We supply carp-fishing tackle to shops that sell, hire out and repair boats themselves.
Their customers want a radio-controlled bait boat with an underwater camera, so that they can see the lake bed before they bait it.

1. Volume and cost: 150 boats a year, at a factory cost of no more than 750 euros with batteries.
2. Bait: carry 2 kg and release it on command.
3. Camera: live picture from the surface down to 10 m. Bringing it up from 10 m takes no more than 90 s.
4. Snags: a camera caught on the bottom must not pull the deck edge under, even with all the bait aboard.
5. Running: 1 m/s with full bait, turning within its own length, for 2 hours on a charge.
6. Power: 11.1 V lithium-ion, to suit the chargers that our shops stock.
7. Radio: it must work with the handset (2.4 GHz) and the screen (5.8 GHz) that we already sell.
8. Size ready for the water: within 750 x 400 x 470 mm, to fit our carry bag.
9. Mass: no more than 7.5 kg without bait. One person lifts it with one hand, bait included.
10. Freeboard: at least 25 mm in still water with full bait.
11. Surroundings: fresh water, rain and weed, with air up to 30 °C.
12. Safety: a 12 mm test finger must not reach a propeller.
13. Two uses from one boat: the camera gear comes off and goes back on without tools, and the boat runs properly without it.
14. Repair: shops replace worn running parts with hand tools.

---

**What the boat has to survive**

The estimated mass is 5.8 kg. With 2 kg of bait the boat weighs 7.8 x 9.81 = 77 N, so I design the lift for 160 N, about twice that, to cover a jerk. The hopper doors carry 20 N. The camera weighs 2.7 N in air and sees 0.1 MPa at 10 m.

**Where bait, camera and propellers go**

1. **Two floats under one deck.** A single hull would need a watertight trunk for the bait, with doors opening in the bottom. One propeller and a rudder would not turn it within its own length. Two floats, 234 mm between centres, leave a tunnel whose roof is 139 mm above the keel. Bait falls through that roof, and two reversing propellers steer.

2. **The camera hangs ahead of the bow.** The hopper fills the middle, and a cable astern would hang beside the propellers. The cable drops 51 mm ahead of the foremost deck edge. The camera reaches about 46 mm from its cable, so it clears the bow at any heading.

3. **The reel lies flat.** It is 175 mm across. Stood upright on the same base, 227 mm up, with the 110 mm antenna above it, it would reach over 510 mm; the limit is 470. Lying flat, everything ends at 416 mm. The transmitter and its battery ride inside the reel, so the picture needs no slip ring. That battery lasts 0.85 Ah / 0.25 A = 3.4 h.

**Lifting a camera without sinking the boat**

4. **Worm gearmotor.** The full reel has a radius of 70 mm, so the camera needs 2.7 x 0.07 = 0.19 N m. The motor is rated 1 N m at 24 rpm. The full pay-out of 10.5 m is 25.7 turns, or 64 s. The worm holds the camera without a brake. The spindle runs in two 608 bearings, which carry under 20 N each.

5. **A slipping drag.** At 1 N m the motor would pull 14 N on a snag. Carbon washers slip at 2 x 0.2 x 110 N x 7.7 mm = 0.34 N m, or 4.9 N on the full reel and 5.7 N on the empty one, before cable friction. A one-way roller clutch stops the motor from pushing out slack cable.

6. **Batteries as movable ballast.** With the winch fitted, the packs sit far aft. Without it, they move to seats 322 mm further forward. Fixed ballast would use up mass and freeboard.

**Two drives that shops can mend**

7. **Brushed 540 motors, direct drive.** Each gives 0.04 N m x 628 rad/s = 25 W. If drag is 5% of the loaded weight, 1 m/s takes about 4 W in the water, which leaves room for a poor propeller. Brushless motors would run cooler, but they and their controllers cost more, and the price aim decides it. At 7 A for both, 20.8 Ah lasts almost 3 h.

8. **Half the heat goes into the lake.** Each motor loses 14 W. An aluminium channel on the float's floor flanks the can, with heat-conducting putty between. With 0.17 W/K to the water and as much to the air, I estimate a rise of 14 / 0.34 = 41 K; a cut-out opens at 80 °C.

9. **Greased shafts.** A 4 mm stainless shaft runs in two bronze bushes in a brass tube, whose inner end a lip seal closes. The bushes are held by medium retaining compound, so they can be drawn. A nylon cage surrounds each propeller. Its widest opening is just under 10 mm.

**A hopper that opens downward**

10. **Two doors.** The mouth is 270 x 156 mm and the well holds about 2 litres. One door across the opening would hang almost to keel depth; each half hangs only 59 mm below its hinge. One servo turns a cross pin either way to draw either latch. At its rated 0.3 N m it gives 17 N at 17.5 mm. Spring and friction need under 10 N.

**Shells, seams and the handle**

11. **Vacuum-formed hull, deck and hatches.** An injection mould at, say, 20,000 euros for the hull alone would add 67 euros a boat over two years. Forming needs cheap tools, and asks for draft, round edges and a routed trim. The hull is ABS, which glues well; the deck and hatches are ASA, which stands sunlight. Walls average 2 mm.

12. **The load goes straight to the bar.** Four screws rise from the tunnel into blocks beside the carry bar's supports, so the thin seam does not lift the hull. The bar is 14 x 1.5 mm aluminium tube. Over a 286 mm span, 160 x 286 / 4 / 167 mm³ = 69 MPa, well under the alloy's yield of about 170 MPa.

13. **Hatches.** Five hooks along each long side press a 4 mm foam gasket to 2.8 mm. Two knobs lock each hatch.

**A dry camera**

14. **PVC body and 3 mm acrylic window.** At 10 m the window sees about 1.25 x 0.1 x (16/3)² = 3.6 MPa. A brass ballast under the cable keeps the camera level and carries O-rings on both sides of the cross holes.

**Leads**

15. Each pack has a 15 A fuse and a diode, then both share a 30 A switch. Power leads enter the electronics box from the sides and small leads from ahead. The winch connects by one sealed M8 plug. The camera cable is 1.6 mm thick with aramid. It is hitched round a post in the reel before it passes a gland.

**Making**

- Formed, routed and drilled: hull, deck, hatches.
- Filament prints: seats, beds and blocks in ABS; winch housing and spool in ASA. No moulds at this volume.
- Nylon powder prints: guards, hopper bearers, servo mount, sheave fork; their undercuts need no supports.
- Cut from sheet, some folded: doors, motor mounts, trays, winch base.
- Sawn and drilled aluminium: winch frame, carry bar, dock.
- Turned: shaft parts, reel hub, idlers, camera.
- Bought: motors, controllers, servo, gearmotor, bearings, clutch, propellers, radio, packs, camera module.

**Assembly and service**

1. Glue each stern tube into its bed, then both into the hull.
2. Fit coolers, shafts, motors, propellers and guards.
3. Fit latches, servo, doors, trays and electronics.
4. Fit out the deck beside the hull, plug it in, lower it and drive the four tunnel screws.
5. Fit packs and hatches.
6. Build the winch, set the drag with a spring scale, clamp it to the bar and add the camera.
7. For service, a pack lifts out to reach the grease nipple. The deck comes off with eight screws for motor work.

**Check against the brief**

1. Cost: not costed. Formed shells, prints and brushed motors serve it; a priced parts list must be set against the 750 euros before release.
2. Bait: 2 litres and 20 N on the doors; met for bait of about 1 kg per litre. Dry pellets are lighter, so 2 kg of them won't fit: the buyer must say which baits count, or the well must grow. Release to be tested.
3. Camera: up in 64 s at 12 V, or 64 x 12 / 11.1 = 69 s on the packs, against 90 s: met. The dock holds the camera about 0.1 m above the water, so 10 m of cable would reach only 9.9 m. The controller therefore pays out 10.5 m: 10.5 - 0.1 = 10.4 m, depth met, with room for errors in counting cable by reel turns. The cable is 11.5 m long, so that two spare turns stay on the reel. Sealing to be tested.
4. Snag: to be tested. With full bait and the bare boat at 6.5 kg, I estimate only 2 mm left at the bow seam. This is the thinnest margin in the boat. Before release the drag must be set lower, which the camera's 2.7 N allows, or the bow seam raised.
5. Running: 20.8 Ah / 2 h allows 10.4 A. The current at 1 m/s with full bait isn't shown; it, speed and turning are to be tested.
6. 11.1 V: met for the two packs. The reel's 0.85 Ah battery is charged at only 0.3 A; whether the shops' chargers go that low must be checked.
7. Radio: the bands match; whether the receiver binds to the handset and the screen reads the video signal must be checked. The video transmitter draws 1.5 W; what it radiates needs a licence check in each country.
8. Size: 675 x 350 x 416 mm, within 750 x 400 x 470 mm, met.
9. Mass: 5.8 kg, an estimate to be weighed. One-hand lift: the bar holds 160 N; the glued blocks and the screws are to be tested.
10. Freeboard: about 33 mm, estimated with the bare boat at 6.5 kg to allow for growth; to be tested.
11. Surroundings: to be tested. At 30 °C the motors reach about 71 °C, 9 K under the cut-out. If they run hotter, the cooler must grow.
12. Finger: openings under 10 mm stop the 12 mm finger, met.
13. Camera gear: two wing nuts and a hand-screwed plug, so fitting without tools is met. The packs must move too, or the boat sits far down by the stern. Trim without the winch has still to be worked out, and the open deck socket needs a cap, which isn't in the model yet.
14. Repair: met for bushes, seals, motors and propellers. With the deck off, the servo comes out with four screws; with the reel off, the winch's bearings and clutch come out as one unit with three.

I accept two more trade-offs. Nothing turns the camera, so it seats in its dock only within 45 degrees of ahead or astern, and otherwise hangs up to 18 mm lower. The reel's battery has its own switch and charging socket.

design.py (build123d, millimetres) builds the pieces and their assembly, and ends with product, the parts list, where each made piece names the folder of its shop programs. Its other words: bodies: what moves as one, the first standing still; joins: how the copies of a body hold; joints: a tree, each at 0 in the pose drawn; after: joints that move first; holds_by: the pair that keeps a setting, or hand, or load; stops: copies that meet at the end of a range; couples: gears, screws, belts and cables; followers: pushed along until they touch; springs: their two ends; cables: drawn only; order: each copy with the way it comes from, and how far; show: about six seconds of the product at work; edge: stands at a table's edge; carries: the load of its use; yearly: how many are made in a year; spec: the ratings, loads, sizes and flows of such a product; drives: what moves each axis; tools: tool points with their payload. Part 1 of 4:

FILE: design.py
"""Twin-hull bait boat with a camera winch. The bow points to -x, port is -y, the keel lies on z = 0."""

import functools
import math

from build123d import *


SIDES = (-1, 1)  # port, starboard
UP = (Align.CENTER, Align.CENTER, Align.MIN)
DOWN = (Align.CENTER, Align.CENTER, Align.MAX)


def tan(degrees):
    return math.tan(math.radians(degrees))


def sin(degrees):
    return math.sin(math.radians(degrees))


def cos(degrees):
    return math.cos(math.radians(degrees))


def ring_of(radius, *angles):
    """Points on a circle about the origin."""
    return [(radius * cos(a), radius * sin(a)) for a in angles]


# Hull
WALL = 2.0  # mean wall of the formed shells
HULL_Y = 117  # centre line of each float
RIM_Z = 146  # underside of the hull's flange
ROOF_Z = 139  # underside of the tunnel roof
ROOF_X = (-246, 273)
CHINE_Z, CHINE_R = 50, 3  # the spray rail, and the roof over the propeller
RIM_HALF, CHINE_HALF, BILGE_HALF = 48.5, 43.5, 38.3  # half widths of a float
BILGE_R = 14
STEM_X, STEM_RAKE = -266, 0.23  # at the flange; mm aft for each mm down
ENTRY_X = -144  # the floats' sides run straight from here
TRANSOM_X, TRANSOM_RAKE, TRANSOM_R = 289, 0.035, 9
STEP_X = 190  # the keel ends here, ahead of the propeller
SHAFT_TILT = 7

# Deck
BOW_X, STERN_X, HALF_BEAM = -281, 293, 175
SHOULDER_X, SHOULDER_R, BOW_R, BOW_CORNER_R, STERN_CORNER_R = -146, 330, 800, 36, 18
SKIRT_Z, BAND_Z, KNUCKLE_Z, DECK_Z, SPINE_Z = 144, 151, 158, 187, 199
KNUCKLE_INSET, SIDE_LEAN, STERN_LEAN = 5.5, 7.5, 18
DECK_EDGE_R, SPINE_EDGE_R = 6, 4.5
SHEER_X, SHEER_DROP = -196, 12  # the foredeck falls from here to the bow
SPINE_HALF, SPINE_FLANK = 85, 20
STRAP_X, STRAP_HALF, STRAP_Z = -284, 64, 184  # the spine wraps over the bow as two straps
GROOVE_HALF, GROOVE_END_X = 14, -226
LEDGE_X, LEDGE_HALF, LEDGE_Z = -286, 26, 154.5  # a lip across the foot of the groove
WELL_X, WELL_L, WELL_W, WELL_LEAN = 7, 270, 156, 14.5  # hopper mouth
BAR_D, BAR_Z = 14, 212
BOSS_Z, BOSS_HALF, BOSS_TOP_HALF, BOSS_L, FORE_BOSS_L = 224, 29, 8, 72, 30
BOSS_X = WELL_L / 2 + 3  # face of each boss, from the middle of the well

# Hatches
HATCH_X, HATCH_CROWN_L, HATCH_RAMP, HATCH_BLEND, HATCH_END_X = 5, 310, 14, 24, 204
HATCH_Y, HATCH_LIP, HATCH_SLOPE, HATCH_GAP = 86.5, 6, 8, 0.3
KNOB_Y, KNOB_SPAN = 106, 364
OPENING_Y, OPENING_L, OPENING_W = 125.5, 338, 58  # room for a hand
GASKET_T, GASKET_W, HATCH_SEAL = 4, 4, 2.8  # foam, and the gap that it is squeezed to
SEAT_L, SEAT_Z = 388, DECK_Z - WALL - HATCH_SEAL  # the deck is sunk under each hatch and drains outboard
LINER, HATCH_SLIDE = (374, 68), 8  # a hatch is pressed down and slid aft onto its hooks, then the knobs lock it
TAB_X, TAB, TAB_ROOT_R = range(-134, 147, 70), (12, 4.5), 3.5  # the hooks take tabs along both sides of each opening
STIFFENER_X, STIFFENER_H, STIFFENER_T, STIFFENER_PLAY, HOOK_RAMP = (-152, 170), 11, 3, 0.7, (3.5, 1.8)

# Fittings of the deck
SKIRT_SCREW_X, SKIRT_SCREW_Z = (-139, 168), 164.5
KNOB_X = (HATCH_X - KNOB_SPAN / 2, HATCH_X + KNOB_SPAN / 2)
LAMP_PATH, LAMP_Z, LAMP_CUTTER = ((-274, 81), (-272.5, 110), (-263.5, 142)), (156, 171), 20  # a window with a cup behind it
LAMP_BACK_X, LED_Y, LED_Z = -252, (105, 126), 160
BAR_X, BAR_WALL, BAR_SCREW = (-168, 160), 1.5, BOSS_X + 9.5  # ends and fixing
DECK_SOCKET_AT, DECK_SOCKET_HOLE, PLUG_ARM = (-163, 70), 10.2, (16, 14)  # M8 socket for the winch
SWITCH_Y, SWITCH_Z = 112, 169.5  # in the transom
THROAT_L, THROAT_W = 230, 120  # opening in the tunnel roof
SEAL_T, SEAL_INSET, WELL_SEAL_T = 6, 9, 4.5  # foam gaskets between hull and deck
WELL_SCREW, WELL_BLOCK_W, WELL_BLOCK_Z, WELL_SPIGOT = (134, 53), 16, 168, 8  # four screws draw the well down on the roof; from its middle
FLANGE_INSET = WALL + 0.8
FLANGE_TONGUE = [(STRAP_X + 10, STRAP_HALF + 1), (STRAP_X + 3.3, STRAP_HALF - 4)]
KNOB_HOLE, PAD_HOLE, SKIRT_HOLE, BUSHING_HOLE, BAR_HOLE, TUBE_HOLE, SPINDLE_HOLE = 5.5, 14, 3.9, 12.2, 14, 8.1, 8.5
WASHER_SQUEEZED = 0.4  # a 0.5 sealing washer under its screw
PILOT, PILOT_LARGE = 2.3, 2.8  # for tapping screws of 2.9 and 3.5
CLEAR_M3, CLEAR_M4, COUNTERSINK_M3, COUNTERSINK_M4, COUNTERSINK_TRAY = 3.4, 4.5, 6.8, 9, 6.2

# Drive line; s runs aft along the shaft from the keel's aft wall
SHAFT_Z, SHAFT_D = 29.5, 4
TUBE_S, TUBE_D, TUBE_BODY, TUBE_BORE = (-47, 16), 8, 14, 5
LIP_SEAL = (10, 4)  # a 4 x 10 x 4 rotary seal in the tube's fore end
SEAL_CAP_D, SEAL_CAP_L, SEAL_CAP_T, SEAL_CAP_FLATS, TUBE_THREAD = 20, 9, 2, (17, 4), 9  # a screwed cap keeps the seal in and takes the thrust astern
RELIEF_S, RELIEF_D, RELIEF_SLEEVE = 4, 1.5, (7.5, 10, 6)  # spare grease leaves under a rubber sleeve, outside the hull
BUSH_D, BUSH_L, BUSH_FLANGE, BUSH_RIM, BUSH_BORE = 6, 8, 1, 7.8, 4.03
SHAFT_S, SHAFT_THREAD, SHAFT_FLAT = (-59, 34), 16, (0.4, 8)
TUBE_L, SHAFT_L = TUBE_S[1] - TUBE_S[0], SHAFT_S[1] - SHAFT_S[0]
TUBE_SHOULDER, FORE_BUSH_AT = -WALL - TUBE_S[0], LIP_SEAL[1] + 0.5 + BUSH_FLANGE  # from the tube's fore end
COUPLING_D, COUPLING_L, COUPLING_HUB, SET_SCREW_AT, END_FLOAT, ASTERN_WASHER_T = 11, 32, 10, (4.5, 27.5), 0.2, 1
COUPLING_S = TUBE_S[0] - SEAL_CAP_T - END_FLOAT - ASTERN_WASHER_T - COUPLING_L
MOTOR_S, MOTOR_D, MOTOR_L, MOTOR_SHAFT, MOTOR_HOLES, MOTOR_PILOT = -87, 35.8, 52, 3.175, 25, 13  # the 540 motor's standard face
MOTOR_INLETS, VENT_D = ring_of(12, 55, 125, 235, 305), 5.5  # the mount is open over the fan's inlets
CUT_OUT, CUT_OUT_S, CUT_OUT_ANGLE = (8, 4, 20), -18, 55  # thermal cut-out on the can, from the motor's face and up from inboard
COOLER_X, COOLER_W, COOLER_H, COOLER_T, PUTTY_S, PUTTY_H = (22, 95), 40, 50, 2, (-46, -10), 10
MOUNT_T, MOUNT_W, MOUNT_DROP, MOUNT_RISE, MOUNT_R, MOUNT_FOOT, MOUNT_HOLE = 2, 35, 24, 18, 12, 24, (12, 17)
NIPPLE_S, NIPPLE_HOLE = -24, 20  # it stands plumb under the hatch; the tray's hole passes a grease gun's coupler
NIPPLE_WAY = (0, cos(SHAFT_TILT), -sin(SHAFT_TILT))
BED_X, BED_HALF, TRAY_Z, TRAY_T = (8, 171), 24, 66, 3  # the bed fills the flat of the float's floor
TRAY_POST_X, TRAY_POST_Y = (14, 140), 17
TRAY_SCREWS = [(x, s * TRAY_POST_Y) for x in TRAY_POST_X for s in SIDES]
BATTERY_X, BATTERY = 202, (112, 38, 68)  # slid aft under the deck, so that the boat floats level with the winch on its bow
FORE_SEAT_X, FORE_SEAT_T, FORE_SEAT_RIB_X, FORE_SEAT_HORN = -120, 2, 36, 15  # without the winch each pack lies here, turned end for end
TIE_X, STRAP_W, STRAP_T, BATTERY_SOCKET_Z, STOP_H = 158, 20, 1.5, 42, 6
GUARD_X, GUARD_WALL, GUARD_SCREWS = (191, 274), 2.5, [(232, -20), (232, 20)]
BLIND_NUT, BLIND_NUT_FLANGE, BLIND_NUT_HOLE = (6, 11), (9, 0.8), 6.1  # closed-end M3 inserts, so that no screw opens the hull
GRILLE, GRILLE_BARS, GRILLE_PITCH = (6, 2), 6, 10
PAD_X, PAD_HALF, SHOE_H = (204, 262), 27, 25
ESC, ESC_AT = (36, 30, 18), (169, 55)
TRAY_X, TRAY_WINDOW, FUSE_X, FUSE = (-12, 212), (69, 68, 26), -2, (14, 40, 30)  # the window over the motor: its middle, length and width

# Hopper gear
HINGE_Y, HINGE_Z, ROD_D, ROD_L = 60, 127.5, 3, 254
FLAP_T, FLAP_HALF, FLAP_Y, FLAP_TOP, FLAP_LIP = 1.5, 120, (-59.2, 5), 9, 10
FLAP_TAB, FLAP_TAB_R, FLAP_HOLE = (-7, -5), 3, 3.25
BEARER_X = FLAP_HALF + 0.5  # face of each bearer, from the middle of the well
BEARER_SCREWS = [(BEARER_X + 12, s * 40) for s in SIDES]
LATCH_X, LATCH_L, LATCH_Y, LATCH_T, LATCH_H, LATCH_TRAVEL = 119.5, 50, 14, 8, 8, 6.5
LATCH_Z = HINGE_Z + FLAP_TOP - FLAP_T - LATCH_H
TOOTH_X, SPINDLE_X, LATCH_END_X = (136, 138.5), 158, 190
SPRING_D, SPRING_WIRE, SPRING_FITTED, SPRING_FREE = 6, 0.5, 17, 22
COVER_Z, COVER_T, LATCH_HALF = LATCH_Z - 0.3, 1.5, 28
COVER_SCREWS = [(x, s * 23.5) for x in (134, 173) for s in SIDES]
MOUNT_SCREWS = [(x, s * 23.5) for x in (142.5, 182) for s in SIDES]
PIN_D, PIN_L, PIN_Z, SPINDLE_L = 3, 35, 132.6, 23
SERVO_Z, SERVO_EAR_Z, SERVO_TURN = 152, 161, 21
SPLINE, SPLINE_L, SPLINE_PLAY = (5.9, 5.4), 4.5, 0.06  # the standard servo's 25-tooth spline: across tips and roots
SERVO_SCREWS = [(SPINDLE_X + a, y) for a in (-5, 5) for y in (-14, 34)]  # the standard servo's 48 x 10 pattern

# Electronics
BOX_X, BOX, BOX_WALL, BOARD_LIFT, LID_T = 230, (70, 108, 43), 2, 8.5, 2
MAIN_BOARD, BOARD_T, BOARD_R = (62, 100), 1.6, 2
MAIN_HOLES = [(a * 26.5, s * 45.5) for a in SIDES for s in SIDES]
LID_SCREWS = [(0, s * (BOX[1] / 2 + 2.5)) for s in SIDES]
NOTCH_X, NOTCH_Y, NOTCH_H = (5, 29), 32, 13
SOCKETS = {"port battery": (24, -33), "starboard battery": (24, 33), "port drive": (8, -33), "starboard drive": (8, 33), "switch": (16, 0),
           "winch": (-26, 24.5), "lamps": (-26, -25), "receiver": (-26, 7), "servo": (-26, -9)}
RECEIVER = (35, 22, 7)

# Winch frame
FRAME_Z, FRAME_X, FRAME_HALF, ANGLE, STRIP_T = 225, (-250, -76), 86, 20, 2
BOLT_X, BOLT_Y = (FRAME_X[0] + 9, FRAME_X[1] - 9), FRAME_HALF - ANGLE / 2
MID_Y, FOOT_Y = 16, 30
LUG_X, LUG_Y, LUG_HOLE = [sum(FRAME_X) / 2 + s * 27 for s in SIDES], 80, 3.9  # screws from under the rails into the winch housing
STRIP_W, UPRIGHT_Z = 15, (236, 270.5)
UPRIGHT_X = FRAME_X[0] + STRIP_W / 2
HOOP_R, HOOP_KNEE_R, HOOP_END, HOOP_DROOP = 91, 20, 18, 2.5  # radii at the strip's middle
DOCK_X, DOCK_W, DOCK_H, DOCK_SLOT = (-347, -233), 50, 20, (-328, -258, 4)
DOCK_Z = FRAME_Z - STRIP_T
DROP_X, DROP = -337, 10500  # the cable leaves by a fairlead over the camera's middle, so that the camera clears the bow at any heading
FAIRLEAD_D, FAIRLEAD_H, FAIRLEAD_THREAD, FAIRLEAD_HOLE, FAIRLEAD_SHANK, FAIRLEAD_NUT = 11, 5.5, 8, 8.2, 5.4, (10, 2)
FAIRLEAD_BORE, BELL_R, BELL_H, MOUTH_R = 2.5, 5, 4, 1.5  # its two bell mouths
STAY_Y, STAY_WIRE = -3.5, 1
POST_L, FOOT_H = 25, 5
CLAMP, NUT_POCKET = (20, 44), 4  # length and width

# Winch
REEL_X, REEL_R = -160, 87.5
PLATE_T, HOUSING_R, NOSE_X, NOSE_HALF, HOUSING_TOP, HOUSING_WALL = 2, 62, -108, 27, 255, 3
HOUSING_Z = FRAME_Z + PLATE_T
NOSE_BOLTS = [(BOLT_X[0] - REEL_X, s * y) for y in (MID_Y, FOOT_Y) for s in SIDES]
PLATE_SCREWS = ring_of(56, -50, 50)
GEAR_HOLES = [(x, s * 9) for x in (9, -24) for s in SIDES]  # the worm gearmotor's 33 x 18 pattern
BEARING_SCREWS = ring_of(23, 0, 120, 240)
BEARING_Z, BEARING_W, SPACER_D, SPACER_BORE, SPACER_H = 269, 7, 12, 8.1, 2.5  # 608 bearings
CLUTCH, SOCKET_L = (10, 12), 13  # an HF0612 roller clutch on the gear motor's 6 mm shaft
SPINDLE_Z, HUB_Z = 253, 261.5
HUB_SCREWS = ring_of(26, 90, 210, 330)
# The drag: 2 faces x friction 0.2 x 110 N x 7.7 mm = 0.34 N m. With the fairlead's friction, a pull of 5.5 N slips the full reel and 6.3 N the empty one; the camera weighs 2.7 N.
# The springs bear near the middle of the washers, on plates too thick to dish.
DRAG_Z, DRAG_D, DRAG_PLATE_T, DRAG_WASHER_T, HUB_WEB, SPINDLE_FLATS = BEARING_Z + 2 * BEARING_W + SPACER_H, 22, 2.5, 1, 2.5, 6.4
DRAG_TOP, DRAG_SPRING_H = DRAG_Z + 2 * (DRAG_PLATE_T + DRAG_WASHER_T) + HUB_WEB, 1.8
COUNTER_R, COUNTER_MAGNET, REED = 44, (5, 3), (18, 3.9, 3)  # six magnets in the reel pass end-on over an upright reed switch: one pulse and 68 mm of cable each
COUNTER_SKIN = 1  # of the lower flange under the magnets, and of the housing over the switch
COUNTER_MAGNETS = ring_of(COUNTER_R, *range(30, 360, 60))
SPOOL_Z, SPOOL_T, SPOOL_GAP, CORE_R, WOUND_R = 256, 2.5, 7, 60, 70
SPOOL_LIP = 2  # keeps a loose turn on the lower flange
TOP_Z = SPOOL_Z + SPOOL_T + SPOOL_GAP
FLOOR_Z = TOP_Z + SPOOL_T
RIM_H, RIBS, NECK_R, NECK_Z = 4, 12, 61, 286
SPOOL_SCREWS = ring_of(53, 45, 135, 225, 315)
BLIND_BOSS, BLIND_DEPTH = (7.5, 8.5), 7  # the screws of hub and lower flange come from below and end in the floor of the reel's dry room
HUB_WELL, HUB_GASKET_T, HUB_SEAL = (34.3, 39.3), 3, 2  # a tube, sealed to the cap, walls hub and drag off from that room
CAP_D, CAP_Z, CAP_T, CAP_SCREWS = 128, (283, 304), 3, ring_of(54.5, 0, 90, 180, 270)
ANTENNA_AT, ANTENNA_L, BUTTON_Z = (-25, 35), 110, 294
BUTTON_ANGLE, JACK_ANGLE = 66, 28  # power button and charging socket
SMA_HOLE, SMA_NUT_H, BUTTON_HOLE = 6.5, 2, 8
REEL_BOARD, REEL_BOARD_AT, REEL_BOARD_HOLES, REEL_BOARD_LIFT = (42, 24), (4, 34), [(-17, 0), (17, 0)], 8
PACK, PACK_Y, TRANSMITTER, TRANSMITTER_X = (55, 30, 20), -35, (20, 30, 8), -38
REEL_SOCKETS = {"pack": (-8, -7.5), "button": (8, 8), "transmitter": (-8, 8), "camera": (8, -8), "charger": (0.5, 8)}
FEED_AT, FEED_THREAD, FEED_BOSS, BOLLARD_AT = (44, 8), 6, (12, 6.5), (44, -6)  # the cable is hitched in the core and passes the spool's floor in a gland
CABLE_D = 1.6
ROLLER_AT, ROLLER_D, ROLLER_H, ROLLER_WAIST, ROLLER_GROOVE = (-261.5, -11), 26, 16.5, 20.4, (7, 8)
SHEAVE_AT, SHEAVE_D, SHEAVE_W, SHEAVE_ROOT, SHEAVE_GROOVE = (-296, 251), 34, 9.4, 28, 5
SHEAVE_BORE, SLEEVE_D, SLEEVE_BORE, ROLLER_PIN_BORE = 6, 5.9, 3.1, 4.2
CHEEK_AT, CHEEK_R, CHEEK_T, FORK_GAP, KEEPER_AT = (-298.5, 253), 20, 2.5, 10, (-316, 258)
FORK_SCREWS = [(s * 13, 240) for s in SIDES]

# Camera; its own z runs forward from its back
CAMERA_X, CAMERA_D, CAMERA_L, BEZEL_L, BEZEL_NOSE = -297, 45, 52, 29, 41.5
CAMERA_Z = DOCK_Z - STRIP_T - CAMERA_D / 2
CAMERA_BORE, WINDOW_D, WINDOW_T, WINDOW_AT, TAIL_CAP = 35, 35.5, 3, 72, (38, 3)
BALLAST_AT, BALLAST_CUP = (26, 57), (26, 4)  # it lies under the cable, so that the camera hangs level in air and in water
SEAL_BORE, SEAL_LEAD = 32, (48.5, 51.5)  # the fore O-ring is smaller than the bore that has the cross holes
BALLAST_GROOVE, TAIL_GROOVE, BALLAST_LAND = (52.8, 55.4), (27.4, 30), 31.4  # an O-ring on each side of the cross holes
BEZEL_SEAT = 22.7  # the bezel stops on the window, just short of the body's shoulder
MODULE_D, MODULE_AT, MODULE_PLUG, RING_D, RING_BORE, RING_AT = 22, 49, (5.5, 3.2, 6), 27.6, 15, 64
WIRE_WAY, WIRE_WAY_AT = (25.4, 3), 46  # a slot across the ballast, and a bore as wide in the body, take the lamp's leads past the module
PLUG_AT, PLUG_SHANK, PLUG_THREAD, PLUG_BORE, CABLE_WAY = CAMERA_X - DROP_X, 12, 9, 2, 10
KEEL, KEEL_AT, KEEL_FLAT, KEEL_SCREWS, KEEL_TAP = (49, 16, 6), 27, 21, (35, 44), 6.5
MAGNET, MAGNET_Y, MAGNET_HOLE = (15, 6.5, 6), 11, 15.5  # a ring round the cable: the top stop sees it at any heading

# Turned pieces: (diameter, z) along the outside and along the bore
BUSH = [(BUSH_D - 0.6, 0), (BUSH_D - 0.04, 0.5), (BUSH_D - 0.04, BUSH_L), (BUSH_RIM, BUSH_L), (BUSH_RIM, BUSH_L + BUSH_FLANGE)]
STERN_TUBE = ([(TUBE_BODY - 1, 0), (TUBE_BODY, 0.5), (TUBE_BODY, TUBE_SHOULDER), (TUBE_D, TUBE_SHOULDER), (TUBE_D, TUBE_L - 0.5), (TUBE_D - 1, TUBE_L)],
              [(LIP_SEAL[0] + 0.6, 0), (LIP_SEAL[0], 0.5), (LIP_SEAL[0], FORE_BUSH_AT), (BUSH_D, FORE_BUSH_AT), (BUSH_D, FORE_BUSH_AT + BUSH_L + 1), (TUBE_BORE, FORE_BUSH_AT + BUSH_L + 1),
               (TUBE_BORE, TUBE_L - BUSH_L - 1), (BUSH_D, TUBE_L - BUSH_L - 1), (BUSH_D, TUBE_L - 0.2), (BUSH_D + 0.4, TUBE_L)])
SEAL_CAP = ([(SEAL_CAP_D - 1, 0), (SEAL_CAP_D, 0.5), (SEAL_CAP_D, SEAL_CAP_L - 0.5), (SEAL_CAP_D - 1, SEAL_CAP_L)],
            [(SHAFT_D + 0.4, 0), (SHAFT_D + 0.4, SEAL_CAP_T), (TUBE_BODY + 0.4, SEAL_CAP_T), (TUBE_BODY + 0.4, SEAL_CAP_T + 2), (TUBE_BODY, SEAL_CAP_T + 2), (TUBE_BODY, SEAL_CAP_L)])
FAIRLEAD = [(FAIRLEAD_THREAD - 0.8, -FAIRLEAD_SHANK), (FAIRLEAD_THREAD, 0.4 - FAIRLEAD_SHANK), (FAIRLEAD_THREAD, 0), (FAIRLEAD_D, 0), (FAIRLEAD_D, FAIRLEAD_H - 0.5), (FAIRLEAD_D - 1, FAIRLEAD_H)]
BELL_MOUTH = FAIRLEAD_BORE + 2 * (BELL_R - math.sqrt(BELL_R ** 2 - BELL_H ** 2))
LATCH_SPINDLE = [(10.4, 0), (11, 0.3), (11, 8.4), (7.95, 8.4), (7.95, SPINDLE_L - 1), (7.2, SPINDLE_L)]
SPINDLE_STEP = DRAG_TOP - 0.4 - SPINDLE_Z
REEL_SPINDLE = [(14, 0), (15, 0.5), (15, 14.5), (12, 15.5), (12, BEARING_Z - SPINDLE_Z), (7.97, BEARING_Z - SPINDLE_Z), (7.97, SPINDLE_STEP), (6, SPINDLE_STEP), (6, 46.5), (5, 47)]
CLUTCH_SEAT = [(CLUTCH[0] + 0.6, 0), (CLUTCH[0] - 0.02, 0.5), (CLUTCH[0] - 0.02, CLUTCH[1]), (8, CLUTCH[1]), (8, SOCKET_L)]
BEARING_HOUSING = [(54, 0), (54, 3), (28, 3), (28, 28), (27, 28.5)], [(19, 0), (18, 0.5), (18, 14), (22.02, 14), (22.02, 28), (23, 28.5)]
HUB_WEB_AT = DRAG_Z + DRAG_PLATE_T + DRAG_WASHER_T - HUB_Z
HUB = ([(63, 0), (63.9, 0.5), (63.9, 4), (34, 4), (34, HUB_WEB_AT + HUB_WEB - 1), (32, HUB_WEB_AT + HUB_WEB)],
       [(31, 0), (30, 0.5), (30, HUB_WEB_AT), (8.03, HUB_WEB_AT), (8.03, HUB_WEB_AT + HUB_WEB)])
ROLLER = [(6, 0), (ROLLER_D - 1, 0), (ROLLER_D, 0.5), (ROLLER_D, ROLLER_H - 0.8), (ROLLER_D - 1.6, ROLLER_H), (19, ROLLER_H), (19, ROLLER_H - 2), (6, ROLLER_H - 2)]
ROLLER_PIN = [(5.3, 0), (5.9, 0.3), (5.9, 14.8), (17, 14.8), (17, 17.3), (16.4, 17.6)]
CAMERA_BODY = ([(CAMERA_D - 3, 0), (CAMERA_D, 1.5), (CAMERA_D, CAMERA_L), (36.4, CAMERA_L), (36.4, CAMERA_L + 2), (38, CAMERA_L + 2),
                (38, WINDOW_AT - 7.8), (36.4, WINDOW_AT - 7), (35.5, WINDOW_AT - 7), (35.5, WINDOW_AT - 1.15), (31, WINDOW_AT - 1.15), (31, WINDOW_AT)],
               [(TAIL_CAP[0], 0), TAIL_CAP, (CAMERA_BORE + 1.5, TAIL_CAP[1]), (CAMERA_BORE, TAIL_CAP[1] + 2), (CAMERA_BORE, SEAL_LEAD[0]), (SEAL_BORE, SEAL_LEAD[1]),
                (SEAL_BORE, BALLAST_AT[1]), (WIRE_WAY[0], BALLAST_AT[1]), (WIRE_WAY[0], RING_AT), (28, RING_AT), (28, WINDOW_AT)])
BEZEL = ([(CAMERA_D - 2, 0), (CAMERA_D - 1, 0.5), (BEZEL_NOSE, BEZEL_L - 1), (BEZEL_NOSE - 2, BEZEL_L)],
         [(38, 0), (38, 13), (38.4, 13), (38.4, 15), (36, 15), (36, BEZEL_SEAT), (32, BEZEL_SEAT), (32, BEZEL_L - 1), (34, BEZEL_L)])
BALLAST = [(33.9, BALLAST_AT[0]), (34.9, BALLAST_AT[0] + 0.5), (34.9, TAIL_GROOVE[0]), (32, TAIL_GROOVE[0]), (32, TAIL_GROOVE[1]), (34.9, TAIL_GROOVE[1]), (34.9, BALLAST_LAND),
           (31.9, BALLAST_LAND), (31.9, BALLAST_GROOVE[0]), (29, BALLAST_GROOVE[0]), (29, BALLAST_GROOVE[1]), (31.9, BALLAST_GROOVE[1]), (31.9, BALLAST_AT[1] - 0.5), (30.9, BALLAST_AT[1])]
CABLE_PLUG = [(5, 0), (6, 0.5), (6, PLUG_SHANK), (9, PLUG_SHANK), (9, PLUG_SHANK + 1.5), (4, PLUG_SHANK + 2.7)]


# ---------------------------------------------------------------- features
def on(point, way=(0, 0, 1), across=None):
    """The place of a piece whose origin lies at point and whose z axis points that way."""
    return Plane(point, x_dir=across, z_dir=way).location


def block(x, y, z, mode=Mode.ADD):
    """Feature: a box between two values on each axis."""
    with Locations((sum(x) / 2, sum(y) / 2, sum(z) / 2)):
        Box(abs(x[1] - x[0]), abs(y[1] - y[0]), abs(z[1] - z[0]), mode=mode)


def posts(points, d, z, mode=Mode.ADD):
    """Feature: upright cylinders between two heights."""
    with Locations(*[(x, y, min(z)) for x, y in points]):
        Cylinder(d / 2, abs(z[1] - z[0]), align=UP, mode=mode)


def holes(points, d, z):
    """Feature: upright holes between two heights."""
    posts(points, d, z, Mode.SUBTRACT)


def drilled(point, way, d, depth, tip=False):
    """Feature: a hole from point along way; with tip, it ends in a drill's point."""
    with Locations(on(point, way)):
        Cylinder(d / 2, depth, align=UP, mode=Mode.SUBTRACT)
        if tip:
            with Locations((0, 0, depth)):
                Cone(d / 2, 0, d / 2 / tan(59), align=UP, mode=Mode.SUBTRACT)


def section(*profiles):
    """Half section through the z axis from (diameter, z) points."""
    with BuildSketch(Plane.XZ) as half:
        Polygon(*[(d / 2, z) for profile in profiles for d, z in profile], align=None)
    return half.sketch


def extruded(plane, points, depth, both=False, mode=Mode.ADD):
    """Feature: a polygon on a plane, extruded along the plane's normal."""
    with BuildSketch(plane) as outline:
        Polygon(*points, align=None)
    extrude(outline.sketch, amount=depth, dir=plane.z_dir, both=both, mode=mode)


def angle_section(leg):
    """An equal angle about its heel."""
    return [(0, 0), (leg, 0), (leg, STRIP_T), (STRIP_T, STRIP_T), (STRIP_T, leg), (0, leg)]


# ---------------------------------------------------------------- formed shells
def waterline(z, half, stem, stern, corner):
    """Outline of one float at height z: a full entry, straight sides and a square stern."""
    with BuildSketch(Plane.XY.offset(z)) as outline:
        with BuildLine():
            for s in SIDES:
                Bezier((stem, 0), (stem, s * half / 4), (stem + (ENTRY_X - stem) / 4, s * half), (ENTRY_X, s * half))
            FilletPolyline((ENTRY_X, -half), (stern, -half), (stern, half), (ENTRY_X, half), radius=corner)
        make_face()
    return outline.sketch


def step_x(z):
    """The keel's aft wall at height z; it stands square to the shaft."""
    return STEP_X - (CHINE_Z - z) * tan(SHAFT_TILT)


@functools.cache
def float_body(wall):
    """One float about its own centre line; with a wall, the room inside it."""
    def level(z, half, stern, corner, forefoot=0.0, turn=0, radius=0.0):
        """A waterline, turn degrees round an edge of that radius."""
        less = radius * (1 - cos(turn)) + wall * cos(turn)
        height = z - (radius - wall) * sin(turn)
        return waterline(height, half - less, STEM_X + (RIM_Z - z) * STEM_RAKE + forefoot + 1.1 * less, stern - less, corner - less)

    def transom(z):
        return TRANSOM_X - (RIM_Z - z) * TRANSOM_RAKE

    with BuildPart() as body:
        knuckle = [level(CHINE_Z + CHINE_R, CHINE_HALF, transom(CHINE_Z), TRANSOM_R, 0, turn, CHINE_R) for turn in (90, 45, 0)]
        loft(knuckle)
        loft([knuckle[-1], level(RIM_Z + wall, RIM_HALF, transom(RIM_Z), TRANSOM_R)], ruled=True)
        bilge = [level(BILGE_R, BILGE_HALF, step_x(BILGE_R), BILGE_R + 2, 6 + 26 * (1 - cos(turn)), turn, BILGE_R) for turn in (90, 72, 54, 36, 18, 0)]
        loft(bilge)
        loft([bilge[-1], level(CHINE_Z + CHINE_R, CHINE_HALF - CHINE_R - 0.2, step_x(CHINE_Z + CHINE_R), BILGE_R + 2, 4)], ruled=True)
    return body.part


def deck_plan(z, inset, aft=0.0):
    """The deck's outline at height z, drawn in by inset all round and by aft more at the stern."""
    half, shoulder, bow = HALF_BEAM - inset, SHOULDER_R - inset, BOW_R - inset
    with BuildSketch(Plane.XY.offset(z)) as plan:
        with Locations((BOW_X + BOW_R, 0)):
            Circle(bow)
        with BuildSketch(mode=Mode.INTERSECT):
            with BuildLine():
                tips = [(SHOULDER_X - shoulder * sin(30), s * (half - shoulder * (1 - cos(30)))) for s in SIDES]
                Polyline((SHOULDER_X, -half), (STERN_X - inset - aft, -half), (STERN_X - inset - aft, half), (SHOULDER_X, half))
                for s, tip in zip(SIDES, tips):
                    TangentArc((SHOULDER_X, s * half), tip, tangent=(-1, 0))
                Line(*tips)
            make_face()
        fillet(vertices().group_by(Axis.X)[-1], STERN_CORNER_R - inset)
        fillet(vertices().filter_by(lambda v: v.X < SHOULDER_X - 1 and abs(v.Y) > 1), BOW_CORNER_R - inset)
    return plan.sketch


@functools.cache
def hull_body(wall):
    """Both floats and the tunnel roof; with a wall, the room inside them."""
    with BuildPart() as body:
        with Locations(*[(0, s * HULL_Y) for s in SIDES]):
            add(float_body(wall))
        with BuildSketch(Plane.XZ):
            a, b, rise = ROOF_X[0] + wall * 0.4, ROOF_X[1] - wall * 0.4, RIM_Z - ROOF_Z
            Polygon((a, ROOF_Z + wall), (b, ROOF_Z + wall), (b + rise, RIM_Z + wall), (a - rise, RIM_Z + wall), align=None)
        extrude(amount=HULL_Y, both=True)
    return body.part


def flange_plan():
    """The hull's flange, with a tongue under the deck's straps."""
    with BuildSketch() as plan:
        add(deck_plan(0, FLANGE_INSET))
        Polygon(*[(x, s * y) for s in SIDES for x, y in FLANGE_TONGUE[::s]], align=None)
    return plan.sketch


@functools.cache
def hull_shell():
    with BuildPart() as shell:
        add(hull_body(0))
        extrude(flange_plan().moved(Pos(0, 0, RIM_Z)), WALL, dir=(0, 0, 1))
        add(hull_body(WALL), mode=Mode.SUBTRACT)
    return shell.part


def side_inset(z):
    """How far the deck's side stands inside the skirt's edge at height z."""
    return KNUCKLE_INSET + (z - KNUCKLE_Z) * tan(SIDE_LEAN)


def spine_plan(z, wall, half, nose, nose_half, tail):
    with BuildSketch(Plane.XY.offset(z)) as plan:
        flank = wall / cos(SPINE_FLANK)
        right = [(nose + wall, nose_half - 0.72 * flank), (SHEER_X + 0.17 * flank, half - flank), (tail - flank, half - flank)]
        Polygon(*[(x, -y) for x, y in right], *right[::-1], align=None)
        fillet(vertices().group_by(Axis.X)[0], 7 - wall)
    return plan.sketch


def boss_body(wall, length, run):
    """A boss for the carry bar, from its face at x = 0; its back runs down to the deck over run."""
    foot = SPINE_Z - 5
    flank, back = math.hypot(1, (BOSS_HALF - BOSS_TOP_HALF) / (BOSS_Z - foot)), math.hypot(1, run / (BOSS_Z - foot))
    with BuildPart() as boss:
        for z, half, face, end, tip in ((foot, BOSS_HALF, 0, length + 5, 7 + run / 3), (BOSS_Z, BOSS_TOP_HALF, 2, length + 5 - run, 7)):
            with BuildSketch(Plane.XY.offset(z)):
                w = half - wall * flank
                Polygon((face + wall, -w), (end - wall * back, -w), (end - wall * back, w), (face + wall, w), align=None)
                fillet(vertices().group_by(Axis.X)[-1], tip - wall)
                fillet(vertices().group_by(Axis.X)[0], 5 - wall)
        loft(ruled=True)
        split(bisect_by=Plane((3, 0, BOSS_Z - wall - 0.2), z_dir=(sin(8), 0, cos(8))), keep=Keep.BOTTOM)
        fillet(faces().sort_by(Axis.Z)[-1].edges(), 4 - wall)
    return boss.part


def hatch_plane(drop, side=1):
    """The slope of a hatch's crown, drop under its top."""
    z = SPINE_Z - (HULL_Y - HATCH_Y) * tan(HATCH_SLOPE) - drop / cos(HATCH_SLOPE)
    return Plane((HATCH_X, side * HULL_Y, z), x_dir=(1, 0, 0), z_dir=(0, side * sin(HATCH_SLOPE), cos(HATCH_SLOPE)))


def sheer(z, floor):
    """Side view of all that lies between floor and a deck at height z, which falls toward the bow."""
    with BuildSketch(Plane.XZ) as view:
        with BuildLine():
            TangentArc((SHEER_X, z), (STRAP_X, z - SHEER_DROP), tangent=(-1, 0))
            Polyline((STRAP_X, z - SHEER_DROP), (STRAP_X, floor), (300, floor), (300, z), (SHEER_X, z))
        make_face()
    return view.sketch


@functools.cache
def deck_sides(wall, drop):
    """Skirt and side decks, wall inside the outer face and drop under it."""
    with BuildPart() as sides:
        top = SPINE_Z + 1
        levels = [(SKIRT_Z, 0, 0), (BAND_Z - wall / 3, 0.4, 0), (KNUCKLE_Z - wall / 3, KNUCKLE_INSET, 1),
                  (top, side_inset(top), 1 + (top - KNUCKLE_Z) * (tan(STERN_LEAN) - tan(SIDE_LEAN)))]
        loft([deck_plan(z, inset + wall, aft) for z, inset, aft in levels], ruled=True)
        extrude(sheer(DECK_Z - drop, SKIRT_Z - 1), amount=200, both=True, mode=Mode.INTERSECT)
        tops = faces().filter_by(lambda f: f.bounding_box().min.Z > KNUCKLE_Z + 5)
        fillet([e for f in tops for e in f.edges() if sum(e in g.edges() for g in tops) == 1], DECK_EDGE_R - wall)
    return sides.part


def spine_body(wall):
    """The raised middle of the deck, which wraps over the bow as two straps."""
    with BuildPart() as spine:
        root = SPINE_HALF + (SPINE_Z - STRAP_Z + 12) * tan(SPINE_FLANK)
        loft([spine_plan(SKIRT_Z, wall, root + 2, STRAP_X, STRAP_HALF + 2, 266), spine_plan(STRAP_Z - 12, wall, root, STRAP_X + 3, STRAP_HALF, 275),
              spine_plan(SPINE_Z + 1, wall, SPINE_HALF - tan(SPINE_FLANK), STRAP_X + 7, STRAP_HALF - 9, 263)], ruled=True)
        with BuildSketch(Plane.XZ):
            with BuildLine():
                TangentArc((SHEER_X + 20, SPINE_Z - wall), (STRAP_X - 1, STRAP_Z - 1 - wall), tangent=(-1, 0))
                TangentArc((160, SPINE_Z - wall), (290, SPINE_Z - 5 - wall), tangent=(1, 0))
                Line((SHEER_X + 20, SPINE_Z - wall), (160, SPINE_Z - wall))
                Polyline((STRAP_X - 1, STRAP_Z - 1 - wall), (STRAP_X - 1, SKIRT_Z - 1), (290, SKIRT_Z - 1), (290, SPINE_Z - 5 - wall))
            make_face()
        extrude(amount=200, both=True, mode=Mode.INTERSECT)
        tops = faces().filter_by(lambda f: f.bounding_box().min.Z > STRAP_Z - 6)
        fillet([e for f in tops for e in f.edges() if sum(e in g.edges() for g in tops) == 1], SPINE_EDGE_R - wall)
        for z, half, end in ((SKIRT_Z - 1, GROOVE_HALF - 4, GROOVE_END_X - 50), (SPINE_Z, GROOVE_HALF + 4, GROOVE_END_X + 4)):  # groove between the straps
            with BuildSketch(Plane.XY.offset(z)):
                less = wall * 0.85
                Polygon((STRAP_X - 5, -half - less), (end + less * 1.4, -3 - less), (end + less * 1.4, 3 + less), (STRAP_X - 5, half + less), align=None)
        loft(ruled=True, mode=Mode.SUBTRACT)
    return spine.part


def hatch_wedge(drop, length, side):
    """The raised middle of a hatch: a slope that blends into two ramps."""
    run = HATCH_RAMP / (SPINE_Z - DECK_Z - WALL)
    with BuildPart() as wedge:
        with BuildSketch(Plane.XZ):
            foot = length / 2 + run * (SPINE_Z - DECK_Z + 6)
            with Locations((HATCH_X, 0)):
                Polygon((-foot, DECK_Z - 6 - drop), (foot, DECK_Z - 6 - drop), (length / 2 - run * 5, SPINE_Z + 5 - drop), (run * 5 - length / 2, SPINE_Z + 5 - drop), align=None)
        extrude(amount=-side * 160)
        split(bisect_by=hatch_plane(drop, side), keep=Keep.BOTTOM)
        crown = faces().filter_by(hatch_plane(drop, side))[0]
        fillet(crown.edges().filter_by(lambda e: abs(e.center().X - HATCH_X) > 1), HATCH_BLEND - drop)
        split(bisect_by=Plane((0, side * (HATCH_Y - 14), DECK_Z), z_dir=(0, side * cos(15), -sin(15))))
    return wedge.part


def ledge_body(wall):
    with BuildPart() as ledge:
        for z, back in ((SKIRT_Z, 0), (LEDGE_Z - wall, 1)):
            with BuildSketch(Plane.XY.offset(z)):
                with Locations((LEDGE_X + back + wall, 0)):
                    RectangleRounded(20, 2 * (LEDGE_HALF - back - wall), 3.5 - wall, align=(Align.MIN, Align.CENTER))
        loft(ruled=True)
        fillet(faces().sort_by(Axis.Z)[-1].edges(), 2.5 - wall)
    return ledge.part


def hatch_seats(wall):
    """What the side decks are sunk by under the hatches."""
    half = SEAT_L / 2 + wall * tan(30)
    with BuildPart() as sunk:
        with BuildSketch(Plane.XZ):
            with Locations((HATCH_X, SEAT_Z - wall)):
                Polygon(*[(s * (half + z * tan(30)), z) for s in SIDES for z in (8, -6)[::s]], align=None)
        extrude(amount=HALF_BEAM, both=True)
        add(deck_sides(wall, DECK_Z - SEAT_Z + wall), mode=Mode.SUBTRACT)
    return sunk.part


@functools.cache
def deck_body(wall):
    """The deck's outer shape; with a wall, the room under it."""
    with BuildPart() as body:
        add(deck_sides(wall, wall))
        add(hatch_seats(wall), mode=Mode.SUBTRACT)
        add(spine_body(wall))
        add(ledge_body(wall))
        for z in (SKIRT_Z - 1, SPINE_Z + 1):  # hopper well
            with BuildSketch(Plane.XY.offset(z)):
                less = (SPINE_Z - z) * tan(WELL_LEAN) - wall / cos(WELL_LEAN)
                with Locations((WELL_X, 0)):
                    RectangleRounded(WELL_L - 2 * less, WELL_W - 2 * less, 6 + wall)
        loft(ruled=True, mode=Mode.SUBTRACT)
        fillet(faces().filter_by(Axis.Z).sort_by(Axis.Z)[-1].inner_wires()[0].edges(), SPINE_EDGE_R - wall)
        with Locations((WELL_X + BOSS_X, 0)):
            add(boss_body(wall, BOSS_L, 37))
        with Locations(Pos(WELL_X - BOSS_X, 0) * Rot(0, 0, 180)):  # fore boss
            add(boss_body(wall, FORE_BOSS_L, 4))
    return body.part


@functools.cache
def deck_shell():
    with BuildPart() as shell:
        add(deck_body(0))
        add(deck_body(WALL), mode=Mode.SUBTRACT)
    return shell.part


@functools.cache
def hatch_body(wall, side):
    """A hatch before it is trimmed; with a wall, the room under it."""
    with BuildPart() as body:
        add(deck_sides(wall - WALL - HATCH_GAP, wall - WALL))
        add(hatch_wedge(wall, HATCH_CROWN_L - wall * 0.6, side))
    return body.part


def hatch_trim(side):
    """The trim line beside the spine, from the bow aft; the cut is square to the hatch's crown."""
    crown, foot, edge = HATCH_CROWN_L / 2 - 2, HATCH_CROWN_L / 2 + HATCH_RAMP, HATCH_Y + 3.5
    line = [(STRAP_X, STRAP_HALF + 1.5, DECK_Z - SHEER_DROP - 4), (SHEER_X, edge, DECK_Z), (HATCH_X - foot, edge, DECK_Z), (HATCH_X - crown, HATCH_Y, SPINE_Z - WALL),
            (HATCH_X + crown, HATCH_Y, SPINE_Z - WALL), (HATCH_X + foot, edge, DECK_Z), (HATCH_END_X, edge, DECK_Z)]
    return [Vector(x, side * y, z) for x, y, z in line]


def hatch_shell(side):
    with BuildPart() as shell:
        add(hatch_body(0, side))
        add(hatch_body(WALL, side), mode=Mode.SUBTRACT)
        top = hatch_plane(-1, side)
        outline = [*hatch_trim(side), *[Vector(x, side * (HALF_BEAM + 5), DECK_Z) for x in (HATCH_END_X, STRAP_X)]]
        extruded(top, [tuple(top.to_local_coords(point))[:2] for point in outline][::side], -36, mode=Mode.INTERSECT)
        extrude(sheer(DECK_Z - HATCH_LIP, SKIRT_Z), amount=200, both=True, mode=Mode.SUBTRACT)
    return shell.part


def shaft_plane(side=0):
    """Frame of a drive line: z runs aft along the shaft, y up."""
    return Plane((step_x(SHAFT_Z), side * HULL_Y, SHAFT_Z), x_dir=(0, 1, 0), z_dir=(cos(SHAFT_TILT), 0, -sin(SHAFT_TILT)))


def skirt_screws():
    """Seat and outward normal of each screw in the deck's sides."""
    y = HALF_BEAM - side_inset(SKIRT_SCREW_Z)
    return [(Vector(x, s * y, SKIRT_SCREW_Z), Vector(0, s * cos(SIDE_LEAN), sin(SIDE_LEAN))) for s in SIDES for x in SKIRT_SCREW_X]


def switch_seat():
    """Seat and outward normal of the main switch in the transom."""
    x = STERN_X - KNUCKLE_INSET - 1 - (SWITCH_Z - KNUCKLE_Z) * tan(STERN_LEAN)
    return Vector(x, SWITCH_Y, SWITCH_Z), Vector(cos(STERN_LEAN), 0, sin(STERN_LEAN))


def throat():
    with BuildSketch() as opening:
        with Locations((WELL_X, 0)):
            RectangleRounded(THROAT_L, THROAT_W, 6)
    return opening.sketch


def hatch_opening(side):
    """The opening, with the tabs that the hatch hooks under."""
    with BuildSketch() as opening:
        with Locations((HATCH_X, side * OPENING_Y)):
            RectangleRounded(OPENING_L, OPENING_W, 6)
        with Locations(*[(x, side * OPENING_Y + s * OPENING_W / 2) for x in TAB_X for s in SIDES]):
            RectangleRounded(TAB[0], 2 * TAB[1], 0.8, mode=Mode.SUBTRACT)
        fillet(vertices().filter_by(lambda v: abs(v.Y - side * OPENING_Y) > OPENING_W / 2 - 0.1 and TAB_X[0] - TAB[0] < v.X < TAB_X[-1] + TAB[0]), TAB_ROOT_R)
    return opening.sketch


ROOF_HOLES = MOUNT_SCREWS + [(WELL_X - x, y) for x, y in BEARER_SCREWS]
WELL_CORNERS = [(a * WELL_SCREW[0], s * WELL_SCREW[1]) for a in SIDES for s in SIDES]
WELL_SCREWS = [(WELL_X + x, y) for x, y in WELL_CORNERS]
GUARD_HOLES = [(x, s * HULL_Y + y) for s in SIDES for x, y in GUARD_SCREWS]
GASKET_TONGUE = [(STRAP_X + 12, STRAP_HALF + 6), (STRAP_X + 1.4, STRAP_HALF - 2.5)]
KNOBS = [(x, s * KNOB_Y) for s in SIDES for x in KNOB_X]


def make_hull():
    with BuildPart() as hull:
        add(hull_shell())
        extrude(throat().moved(Pos(0, 0, ROOF_Z - 1)), WALL + 2, mode=Mode.SUBTRACT)
        holes(ROOF_HOLES, CLEAR_M3, (ROOF_Z - 1, ROOF_Z + 3))
        holes(WELL_SCREWS, SKIRT_HOLE, (ROOF_Z - 1, ROOF_Z + 3))
        holes([(SPINDLE_X, 0)], SPINDLE_HOLE, (ROOF_Z - 1, ROOF_Z + 3))
        holes(GUARD_HOLES, BLIND_NUT_HOLE, (CHINE_Z - 1, CHINE_Z + 3))
        for s in SIDES:
            drilled(shaft_plane(s).offset(1).origin, -shaft_plane(s).z_dir, TUBE_HOLE, 5)
    return hull.part

def make_deck():
    with BuildPart() as deck:
        add(deck_shell())
        for s in SIDES:
            extrude(hatch_opening(s).moved(Pos(0, 0, SEAT_Z - WALL - 1)), WALL + 2, mode=Mode.SUBTRACT)
            with BuildSketch(Plane.XY.offset(LAMP_Z[0])):
                with BuildLine() as path:
                    ThreePointArc(*[(x, s * y) for x, y in LAMP_PATH])
                SlotArc(path.edges()[0], LAMP_CUTTER)
            extrude(amount=LAMP_Z[1] - LAMP_Z[0], dir=(0, 0, 1), mode=Mode.SUBTRACT)
        holes(KNOBS, PAD_HOLE, (SEAT_Z - 3, SEAT_Z + 1))
        holes([DECK_SOCKET_AT], DECK_SOCKET_HOLE, (SPINE_Z - 3, SPINE_Z + 1))
        drilled((BAR_X[0], 0, BAR_Z), (1, 0, 0), BAR_HOLE, WELL_X + BOSS_X + 6 - BAR_X[0])
        for seat, out in skirt_screws():
            drilled(seat + out, -out, SKIRT_HOLE, 4)
        seat, out = switch_seat()
        drilled(seat + out, -out, BUSHING_HOLE, 4)
    return deck.part


def hatch(side):
    with BuildPart() as cover:
        add(hatch_shell(side))
        holes([(x, side * KNOB_Y) for x in KNOB_X], KNOB_HOLE, (DECK_Z - 1, DECK_Z + 3))
    return cover.part


def make_port_hatch():
    return hatch(-1)


def make_starboard_hatch():
    return hatch(1)


# ---------------------------------------------------------------- fittings of hull and deck
def make_hatch_gasket():
    with BuildPart() as gasket:
        with BuildSketch():
            RectangleRounded(OPENING_L + 1 + 2 * GASKET_W, OPENING_W + 1 + 2 * GASKET_W, 6 + GASKET_W)
            RectangleRounded(OPENING_L + 1, OPENING_W + 1, 6, mode=Mode.SUBTRACT)
        extrude(amount=GASKET_T)
    return gasket.part


def make_hatch_liner():
    with BuildPart() as liner:
        with BuildSketch():
            RectangleRounded(*LINER, 4)
            with Locations(*[(s * KNOB_SPAN / 2, KNOB_Y - OPENING_Y) for s in SIDES]):
                Circle(KNOB_HOLE / 2, mode=Mode.SUBTRACT)
        extrude(amount=WALL)
    return liner.part


def make_hatch_stiffener():  # stands on edge under the liner, beside the gasket; its five hooks draw the hatch down on it
    over, under = SEAT_Z + 0.2 - (DECK_Z - WALL), SEAT_Z - DECK_Z
    throat, heel = -TAB[0] / 2 - 2, HATCH_SLIDE + TAB[0] / 2 + 2
    with BuildPart() as strip:
        with BuildSketch():
            with Locations((sum(STIFFENER_X) / 2, -STIFFENER_H / 2)):
                RectangleRounded(STIFFENER_X[1] - STIFFENER_X[0], STIFFENER_H, 1)
            with Locations(*[(x, 0) for x in TAB_X]):
                Polygon((throat, over), (throat, under), (-HOOK_RAMP[0], under), (0, under - HOOK_RAMP[1]), (0, -STIFFENER_H), (heel + 2, -STIFFENER_H),
                        (heel, 2 - STIFFENER_H), (heel, over), align=None, mode=Mode.SUBTRACT)
        extrude(amount=STIFFENER_T)
    return strip.part


def make_well_gasket():  # its four ears seal the well's screws
    with BuildPart() as gasket:
        with BuildSketch():
            RectangleRounded(THROAT_L + 20, THROAT_W + 16, 10)
            with Locations(*[(0, s * WELL_SCREW[1]) for s in SIDES]):
                RectangleRounded(2 * WELL_SCREW[0] + WELL_BLOCK_W, WELL_BLOCK_W, 3)
            RectangleRounded(THROAT_L + 8, THROAT_W + 4, 4, mode=Mode.SUBTRACT)
            with Locations(*WELL_CORNERS):
                Circle(WELL_SPIGOT / 2 + 0.2, mode=Mode.SUBTRACT)
        extrude(amount=WELL_SEAL_T)
    return gasket.part


def make_well_block():  # glued behind the well's end wall; its spigot stands on the roof and sets the gasket's squeeze
    wall = [(WELL_L / 2 + WALL / cos(WELL_LEAN) - (SPINE_Z - z) * tan(WELL_LEAN) - WELL_SCREW[0], z) for z in (WELL_BLOCK_Z, SKIRT_Z)]
    with BuildPart() as piece:
        extruded(Plane.XZ, [*wall, (WELL_BLOCK_W / 2, SKIRT_Z), (WELL_BLOCK_W / 2, WELL_BLOCK_Z)], WELL_BLOCK_W / 2, both=True)
        fillet(edges().filter_by(Axis.Z).group_by(Axis.X)[-1], 3)
        posts([(0, 0)], WELL_SPIGOT, (ROOF_Z + WALL, SKIRT_Z))
        holes([(0, 0)], SKIRT_HOLE, (ROOF_Z + WALL, ROOF_Z + WALL + 1.5))
        holes([(0, 0)], PILOT_LARGE, (ROOF_Z + WALL, SKIRT_Z + 11))
    return piece.part


def make_hull_gasket():  # it lies flush with the flange's edge, where the deck's knuckle squeezes it
    with BuildPart() as gasket:
        with BuildSketch():
            add(deck_plan(0, FLANGE_INSET, 0.4))
            Polygon(*[(x, s * y) for s in SIDES for x, y in GASKET_TONGUE[::s]], align=None)  # a tongue that fills the straps and the ledge
            add(deck_plan(0, SEAL_INSET), mode=Mode.SUBTRACT)
        extrude(amount=SEAL_T)
    return gasket.part


def lamp_cup(side):
    """The headlight pocket, glued behind its window."""
    with BuildPart() as cup:
        block((BOW_X, LAMP_BACK_X + 2.5), (side * 68, side * 150), (LAMP_Z[0] - 2, LAMP_Z[1] + 2))
        block((BOW_X, LAMP_BACK_X), (side * 71, side * 147), LAMP_Z, Mode.SUBTRACT)
        add(deck_sides(WALL, WALL), mode=Mode.INTERSECT)
        for y in LED_Y:
            drilled((LAMP_BACK_X - 1, side * y, LED_Z), (1, 0, 0), 5.2, 4)
    return cup.part


def make_port_lamp_cup():
    return lamp_cup(-1)


def make_starboard_lamp_cup():
    return lamp_cup(1)


def make_screw_block():  # hangs on its skirt screw while it is glued inside the hull's side
    seat, out = skirt_screws()[-1]
    hull_y = [HULL_Y + RIM_HALF - WALL - (RIM_Z + WALL - z) * (RIM_HALF - CHINE_HALF) / (RIM_Z + WALL - CHINE_Z - CHINE_R) for z in (120, RIM_Z + WALL)]
    deck_y = [HALF_BEAM - WALL - 0.1 - side_inset(z) for z in (KNUCKLE_Z, 172)]
    with BuildPart() as piece:
        extruded(Plane.YZ, [(hull_y[0] - 4, 120), (hull_y[0], 120), (hull_y[1], RIM_Z + WALL), (hull_y[1] + 2, RIM_Z + WALL), (hull_y[1] + 2, 154),
                            (deck_y[0], KNUCKLE_Z), (deck_y[1], 172), (152, 172), (152, 154)], 8, both=True)
        drilled((0, seat.Y, seat.Z), -out, PILOT_LARGE, 20)
    return piece.part


def make_knob_pad():  # its spigot stands through the deck and stops the hatch
    top = WALL + HATCH_SEAL
    with BuildPart() as pad:
        revolve(section([(0, -11), (14, -11), (22, -3), (22, 0), (PAD_HOLE - 0.3, 0), (PAD_HOLE - 0.3, top), (6, top), (6, top - 12), (0, top - 12)]))
    return pad.part


def make_bar_block():  # a saddle inside each boss
    with BuildPart() as saddle:
        block((BAR_SCREW - BOSS_X - 4.5, BAR_SCREW - BOSS_X + 4.5), (-21, 21), (SPINE_Z, BAR_Z))
        add(boss_body(WALL, FORE_BOSS_L, 4), mode=Mode.INTERSECT)
        drilled((0, 0, BAR_Z), (1, 0, 0), BAR_D, 20)
        holes([(BAR_SCREW - BOSS_X, 0)], CLEAR_M3, (SPINE_Z, BAR_Z))
    return saddle.part


def make_carry_bar():
    with BuildPart() as bar:
        with BuildSketch(Plane.YZ.offset(BAR_X[0])):
            Circle(BAR_D / 2)
            Circle(BAR_D / 2 - BAR_WALL, mode=Mode.SUBTRACT)
        extrude(amount=BAR_X[1] - BAR_X[0])
        holes([(WELL_X + s * BAR_SCREW, 0) for s in SIDES], PILOT, (-BAR_D, 0))
    return bar.part


# ---------------------------------------------------------------- drive line
def nipple_seat():
    """Where a grease nipple leaves its stern tube."""
    return shaft_plane().from_local_coords((0, 0, NIPPLE_S)) + (0, 0, TUBE_BODY / 2 / cos(SHAFT_TILT))


def make_drive_bed():
    """It carries the stern tube, whose spigot and shoulder then place it in the hull."""
    shaft = shaft_plane()
    with BuildPart() as bed:
        with BuildSketch(Plane.XY.offset(WALL)):
            with Locations((sum(BED_X) / 2, 0)):
                RectangleRounded(BED_X[1] - BED_X[0], 2 * BED_HALF, 6)
            with Locations((sum(COOLER_X) / 2, 0)):  # the window places the motor's cooler
                Rectangle(COOLER_X[1] - COOLER_X[0] + 0.6, COOLER_W + 0.6, mode=Mode.SUBTRACT)
        extrude(amount=3)
        with Locations(shaft):
            block((-MOUNT_W / 2, MOUNT_W / 2), (-40, -MOUNT_DROP), (MOTOR_S, MOTOR_S + MOUNT_FOOT))  # pad of the motor mount
            block((-10, 10), (-40, 12.5), (TUBE_S[0] + SEAL_CAP_L - SEAL_CAP_T + 1, NIPPLE_S + 3))  # pedestal of the stern tube
        split(bisect_by=Plane.XY.offset(WALL))
        posts(TRAY_SCREWS, 10, (WALL, TRAY_Z))
        for x in TRAY_POST_X:
            block((x - 1.5, x + 1.5), (-TRAY_POST_Y, TRAY_POST_Y), (WALL, 22))
        holes(TRAY_SCREWS, PILOT, (TRAY_Z - 10, TRAY_Z))
        drilled(shaft.offset(TUBE_S[0]).origin, shaft.z_dir, TUBE_BODY + 0.2, 35)
        extruded(shaft.offset(TUBE_S[0]), [(-5, 5), (5, 5), (0, 10)], 35, mode=Mode.SUBTRACT)  # a gable, so that the bore prints without support
        nipple = nipple_seat()
        block((nipple.X - 4.3, BED_X[1]), (-4.3, 4.3), (nipple.Z - 4, TRAY_Z), Mode.SUBTRACT)  # a fork round the nipple clocks the tube
        holes([(nipple.X, 0)], 17, (nipple.Z + 3.5, TRAY_Z))  # room for the grease gun's coupler
        for s in SIDES:
            drilled(shaft.from_local_coords((s * MOUNT_HOLE[0], -MOUNT_DROP, MOTOR_S + MOUNT_HOLE[1])), -shaft.y_dir, PILOT, 9)
    return bed.part


def make_stern_tube():
    """Grease fills it between the two bushes; the lip seal closes its fore end, and the relief hole keeps the gun's pressure off the seal."""
    with BuildPart() as tube:
        revolve(section(STERN_TUBE[0], STERN_TUBE[1][::-1]))
        drilled((0, 0, NIPPLE_S - TUBE_S[0]), NIPPLE_WAY, 5, TUBE_BODY)
        drilled((0, 0, RELIEF_S - TUBE_S[0]), (0, -1, 0), RELIEF_D, TUBE_D)
    return tube.part


def make_seal_cap():
    """It stops on the tube's end, over the lip seal; the astern washer runs on its face."""
    with BuildPart() as cap:
        revolve(section(SEAL_CAP[0], SEAL_CAP[1][::-1]))
        for s in SIDES:
            block((-SEAL_CAP_D, SEAL_CAP_D), (s * SEAL_CAP_FLATS[0] / 2, s * SEAL_CAP_D), (0, SEAL_CAP_FLATS[1]), Mode.SUBTRACT)
    return cap.part


def make_motor_cooler():
    """A channel, bonded to the float's floor, whose legs flank the motor's can."""
    half = COOLER_W / 2
    with BuildPart() as cooler:
        block(COOLER_X, (-half, half), (0, COOLER_H))
        block(COOLER_X, (COOLER_T - half, half - COOLER_T), (COOLER_T, COOLER_H), Mode.SUBTRACT)
    return cooler.part


def make_bush():
    with BuildPart() as bush:
        revolve(section(BUSH, [(BUSH_BORE, BUSH[-1][1]), (BUSH_BORE, 0)]))
    return bush.part


def make_propeller_shaft():
    with BuildPart() as shaft:
        Cylinder(SHAFT_D / 2, SHAFT_L, align=UP)
        chamfer(edges().filter_by(GeomType.CIRCLE), 0.5)
        block((-2, 2), (SHAFT_D / 2 - SHAFT_FLAT[0], 3), (0, SHAFT_FLAT[1]), Mode.SUBTRACT)
    return shaft.part


def make_motor_mount():
    with BuildPart() as mount:
        with BuildSketch(Plane.YZ):
            with BuildLine():
                Polyline((MOUNT_RISE, 0), (MOUNT_RISE, MOUNT_T), (MOUNT_T - MOUNT_DROP, MOUNT_T), (MOUNT_T - MOUNT_DROP, MOUNT_FOOT),
                         (-MOUNT_DROP, MOUNT_FOOT), (-MOUNT_DROP, 0), close=True)
            make_face()
            fillet(vertices().sort_by_distance((MOUNT_T - MOUNT_DROP, MOUNT_T))[0], MOUNT_T)
            fillet(vertices().sort_by_distance((-MOUNT_DROP, 0))[0], 2 * MOUNT_T)
        extrude(amount=MOUNT_W / 2, both=True)
        fillet(edges().filter_by(Axis.Z).group_by(Axis.Y)[-1], MOUNT_R)
        holes([(0, 0)], MOTOR_PILOT + 0.2, (0, MOUNT_T))
        holes(MOTOR_INLETS, VENT_D, (0, MOUNT_T))
        holes([(s * MOTOR_HOLES / 2, 0) for s in SIDES], CLEAR_M3, (0, MOUNT_T))
        for s in SIDES:
            drilled((s * MOUNT_HOLE[0], -MOUNT_DROP, MOUNT_HOLE[1]), (0, 1, 0), CLEAR_M3, MOUNT_T)
    return mount.part
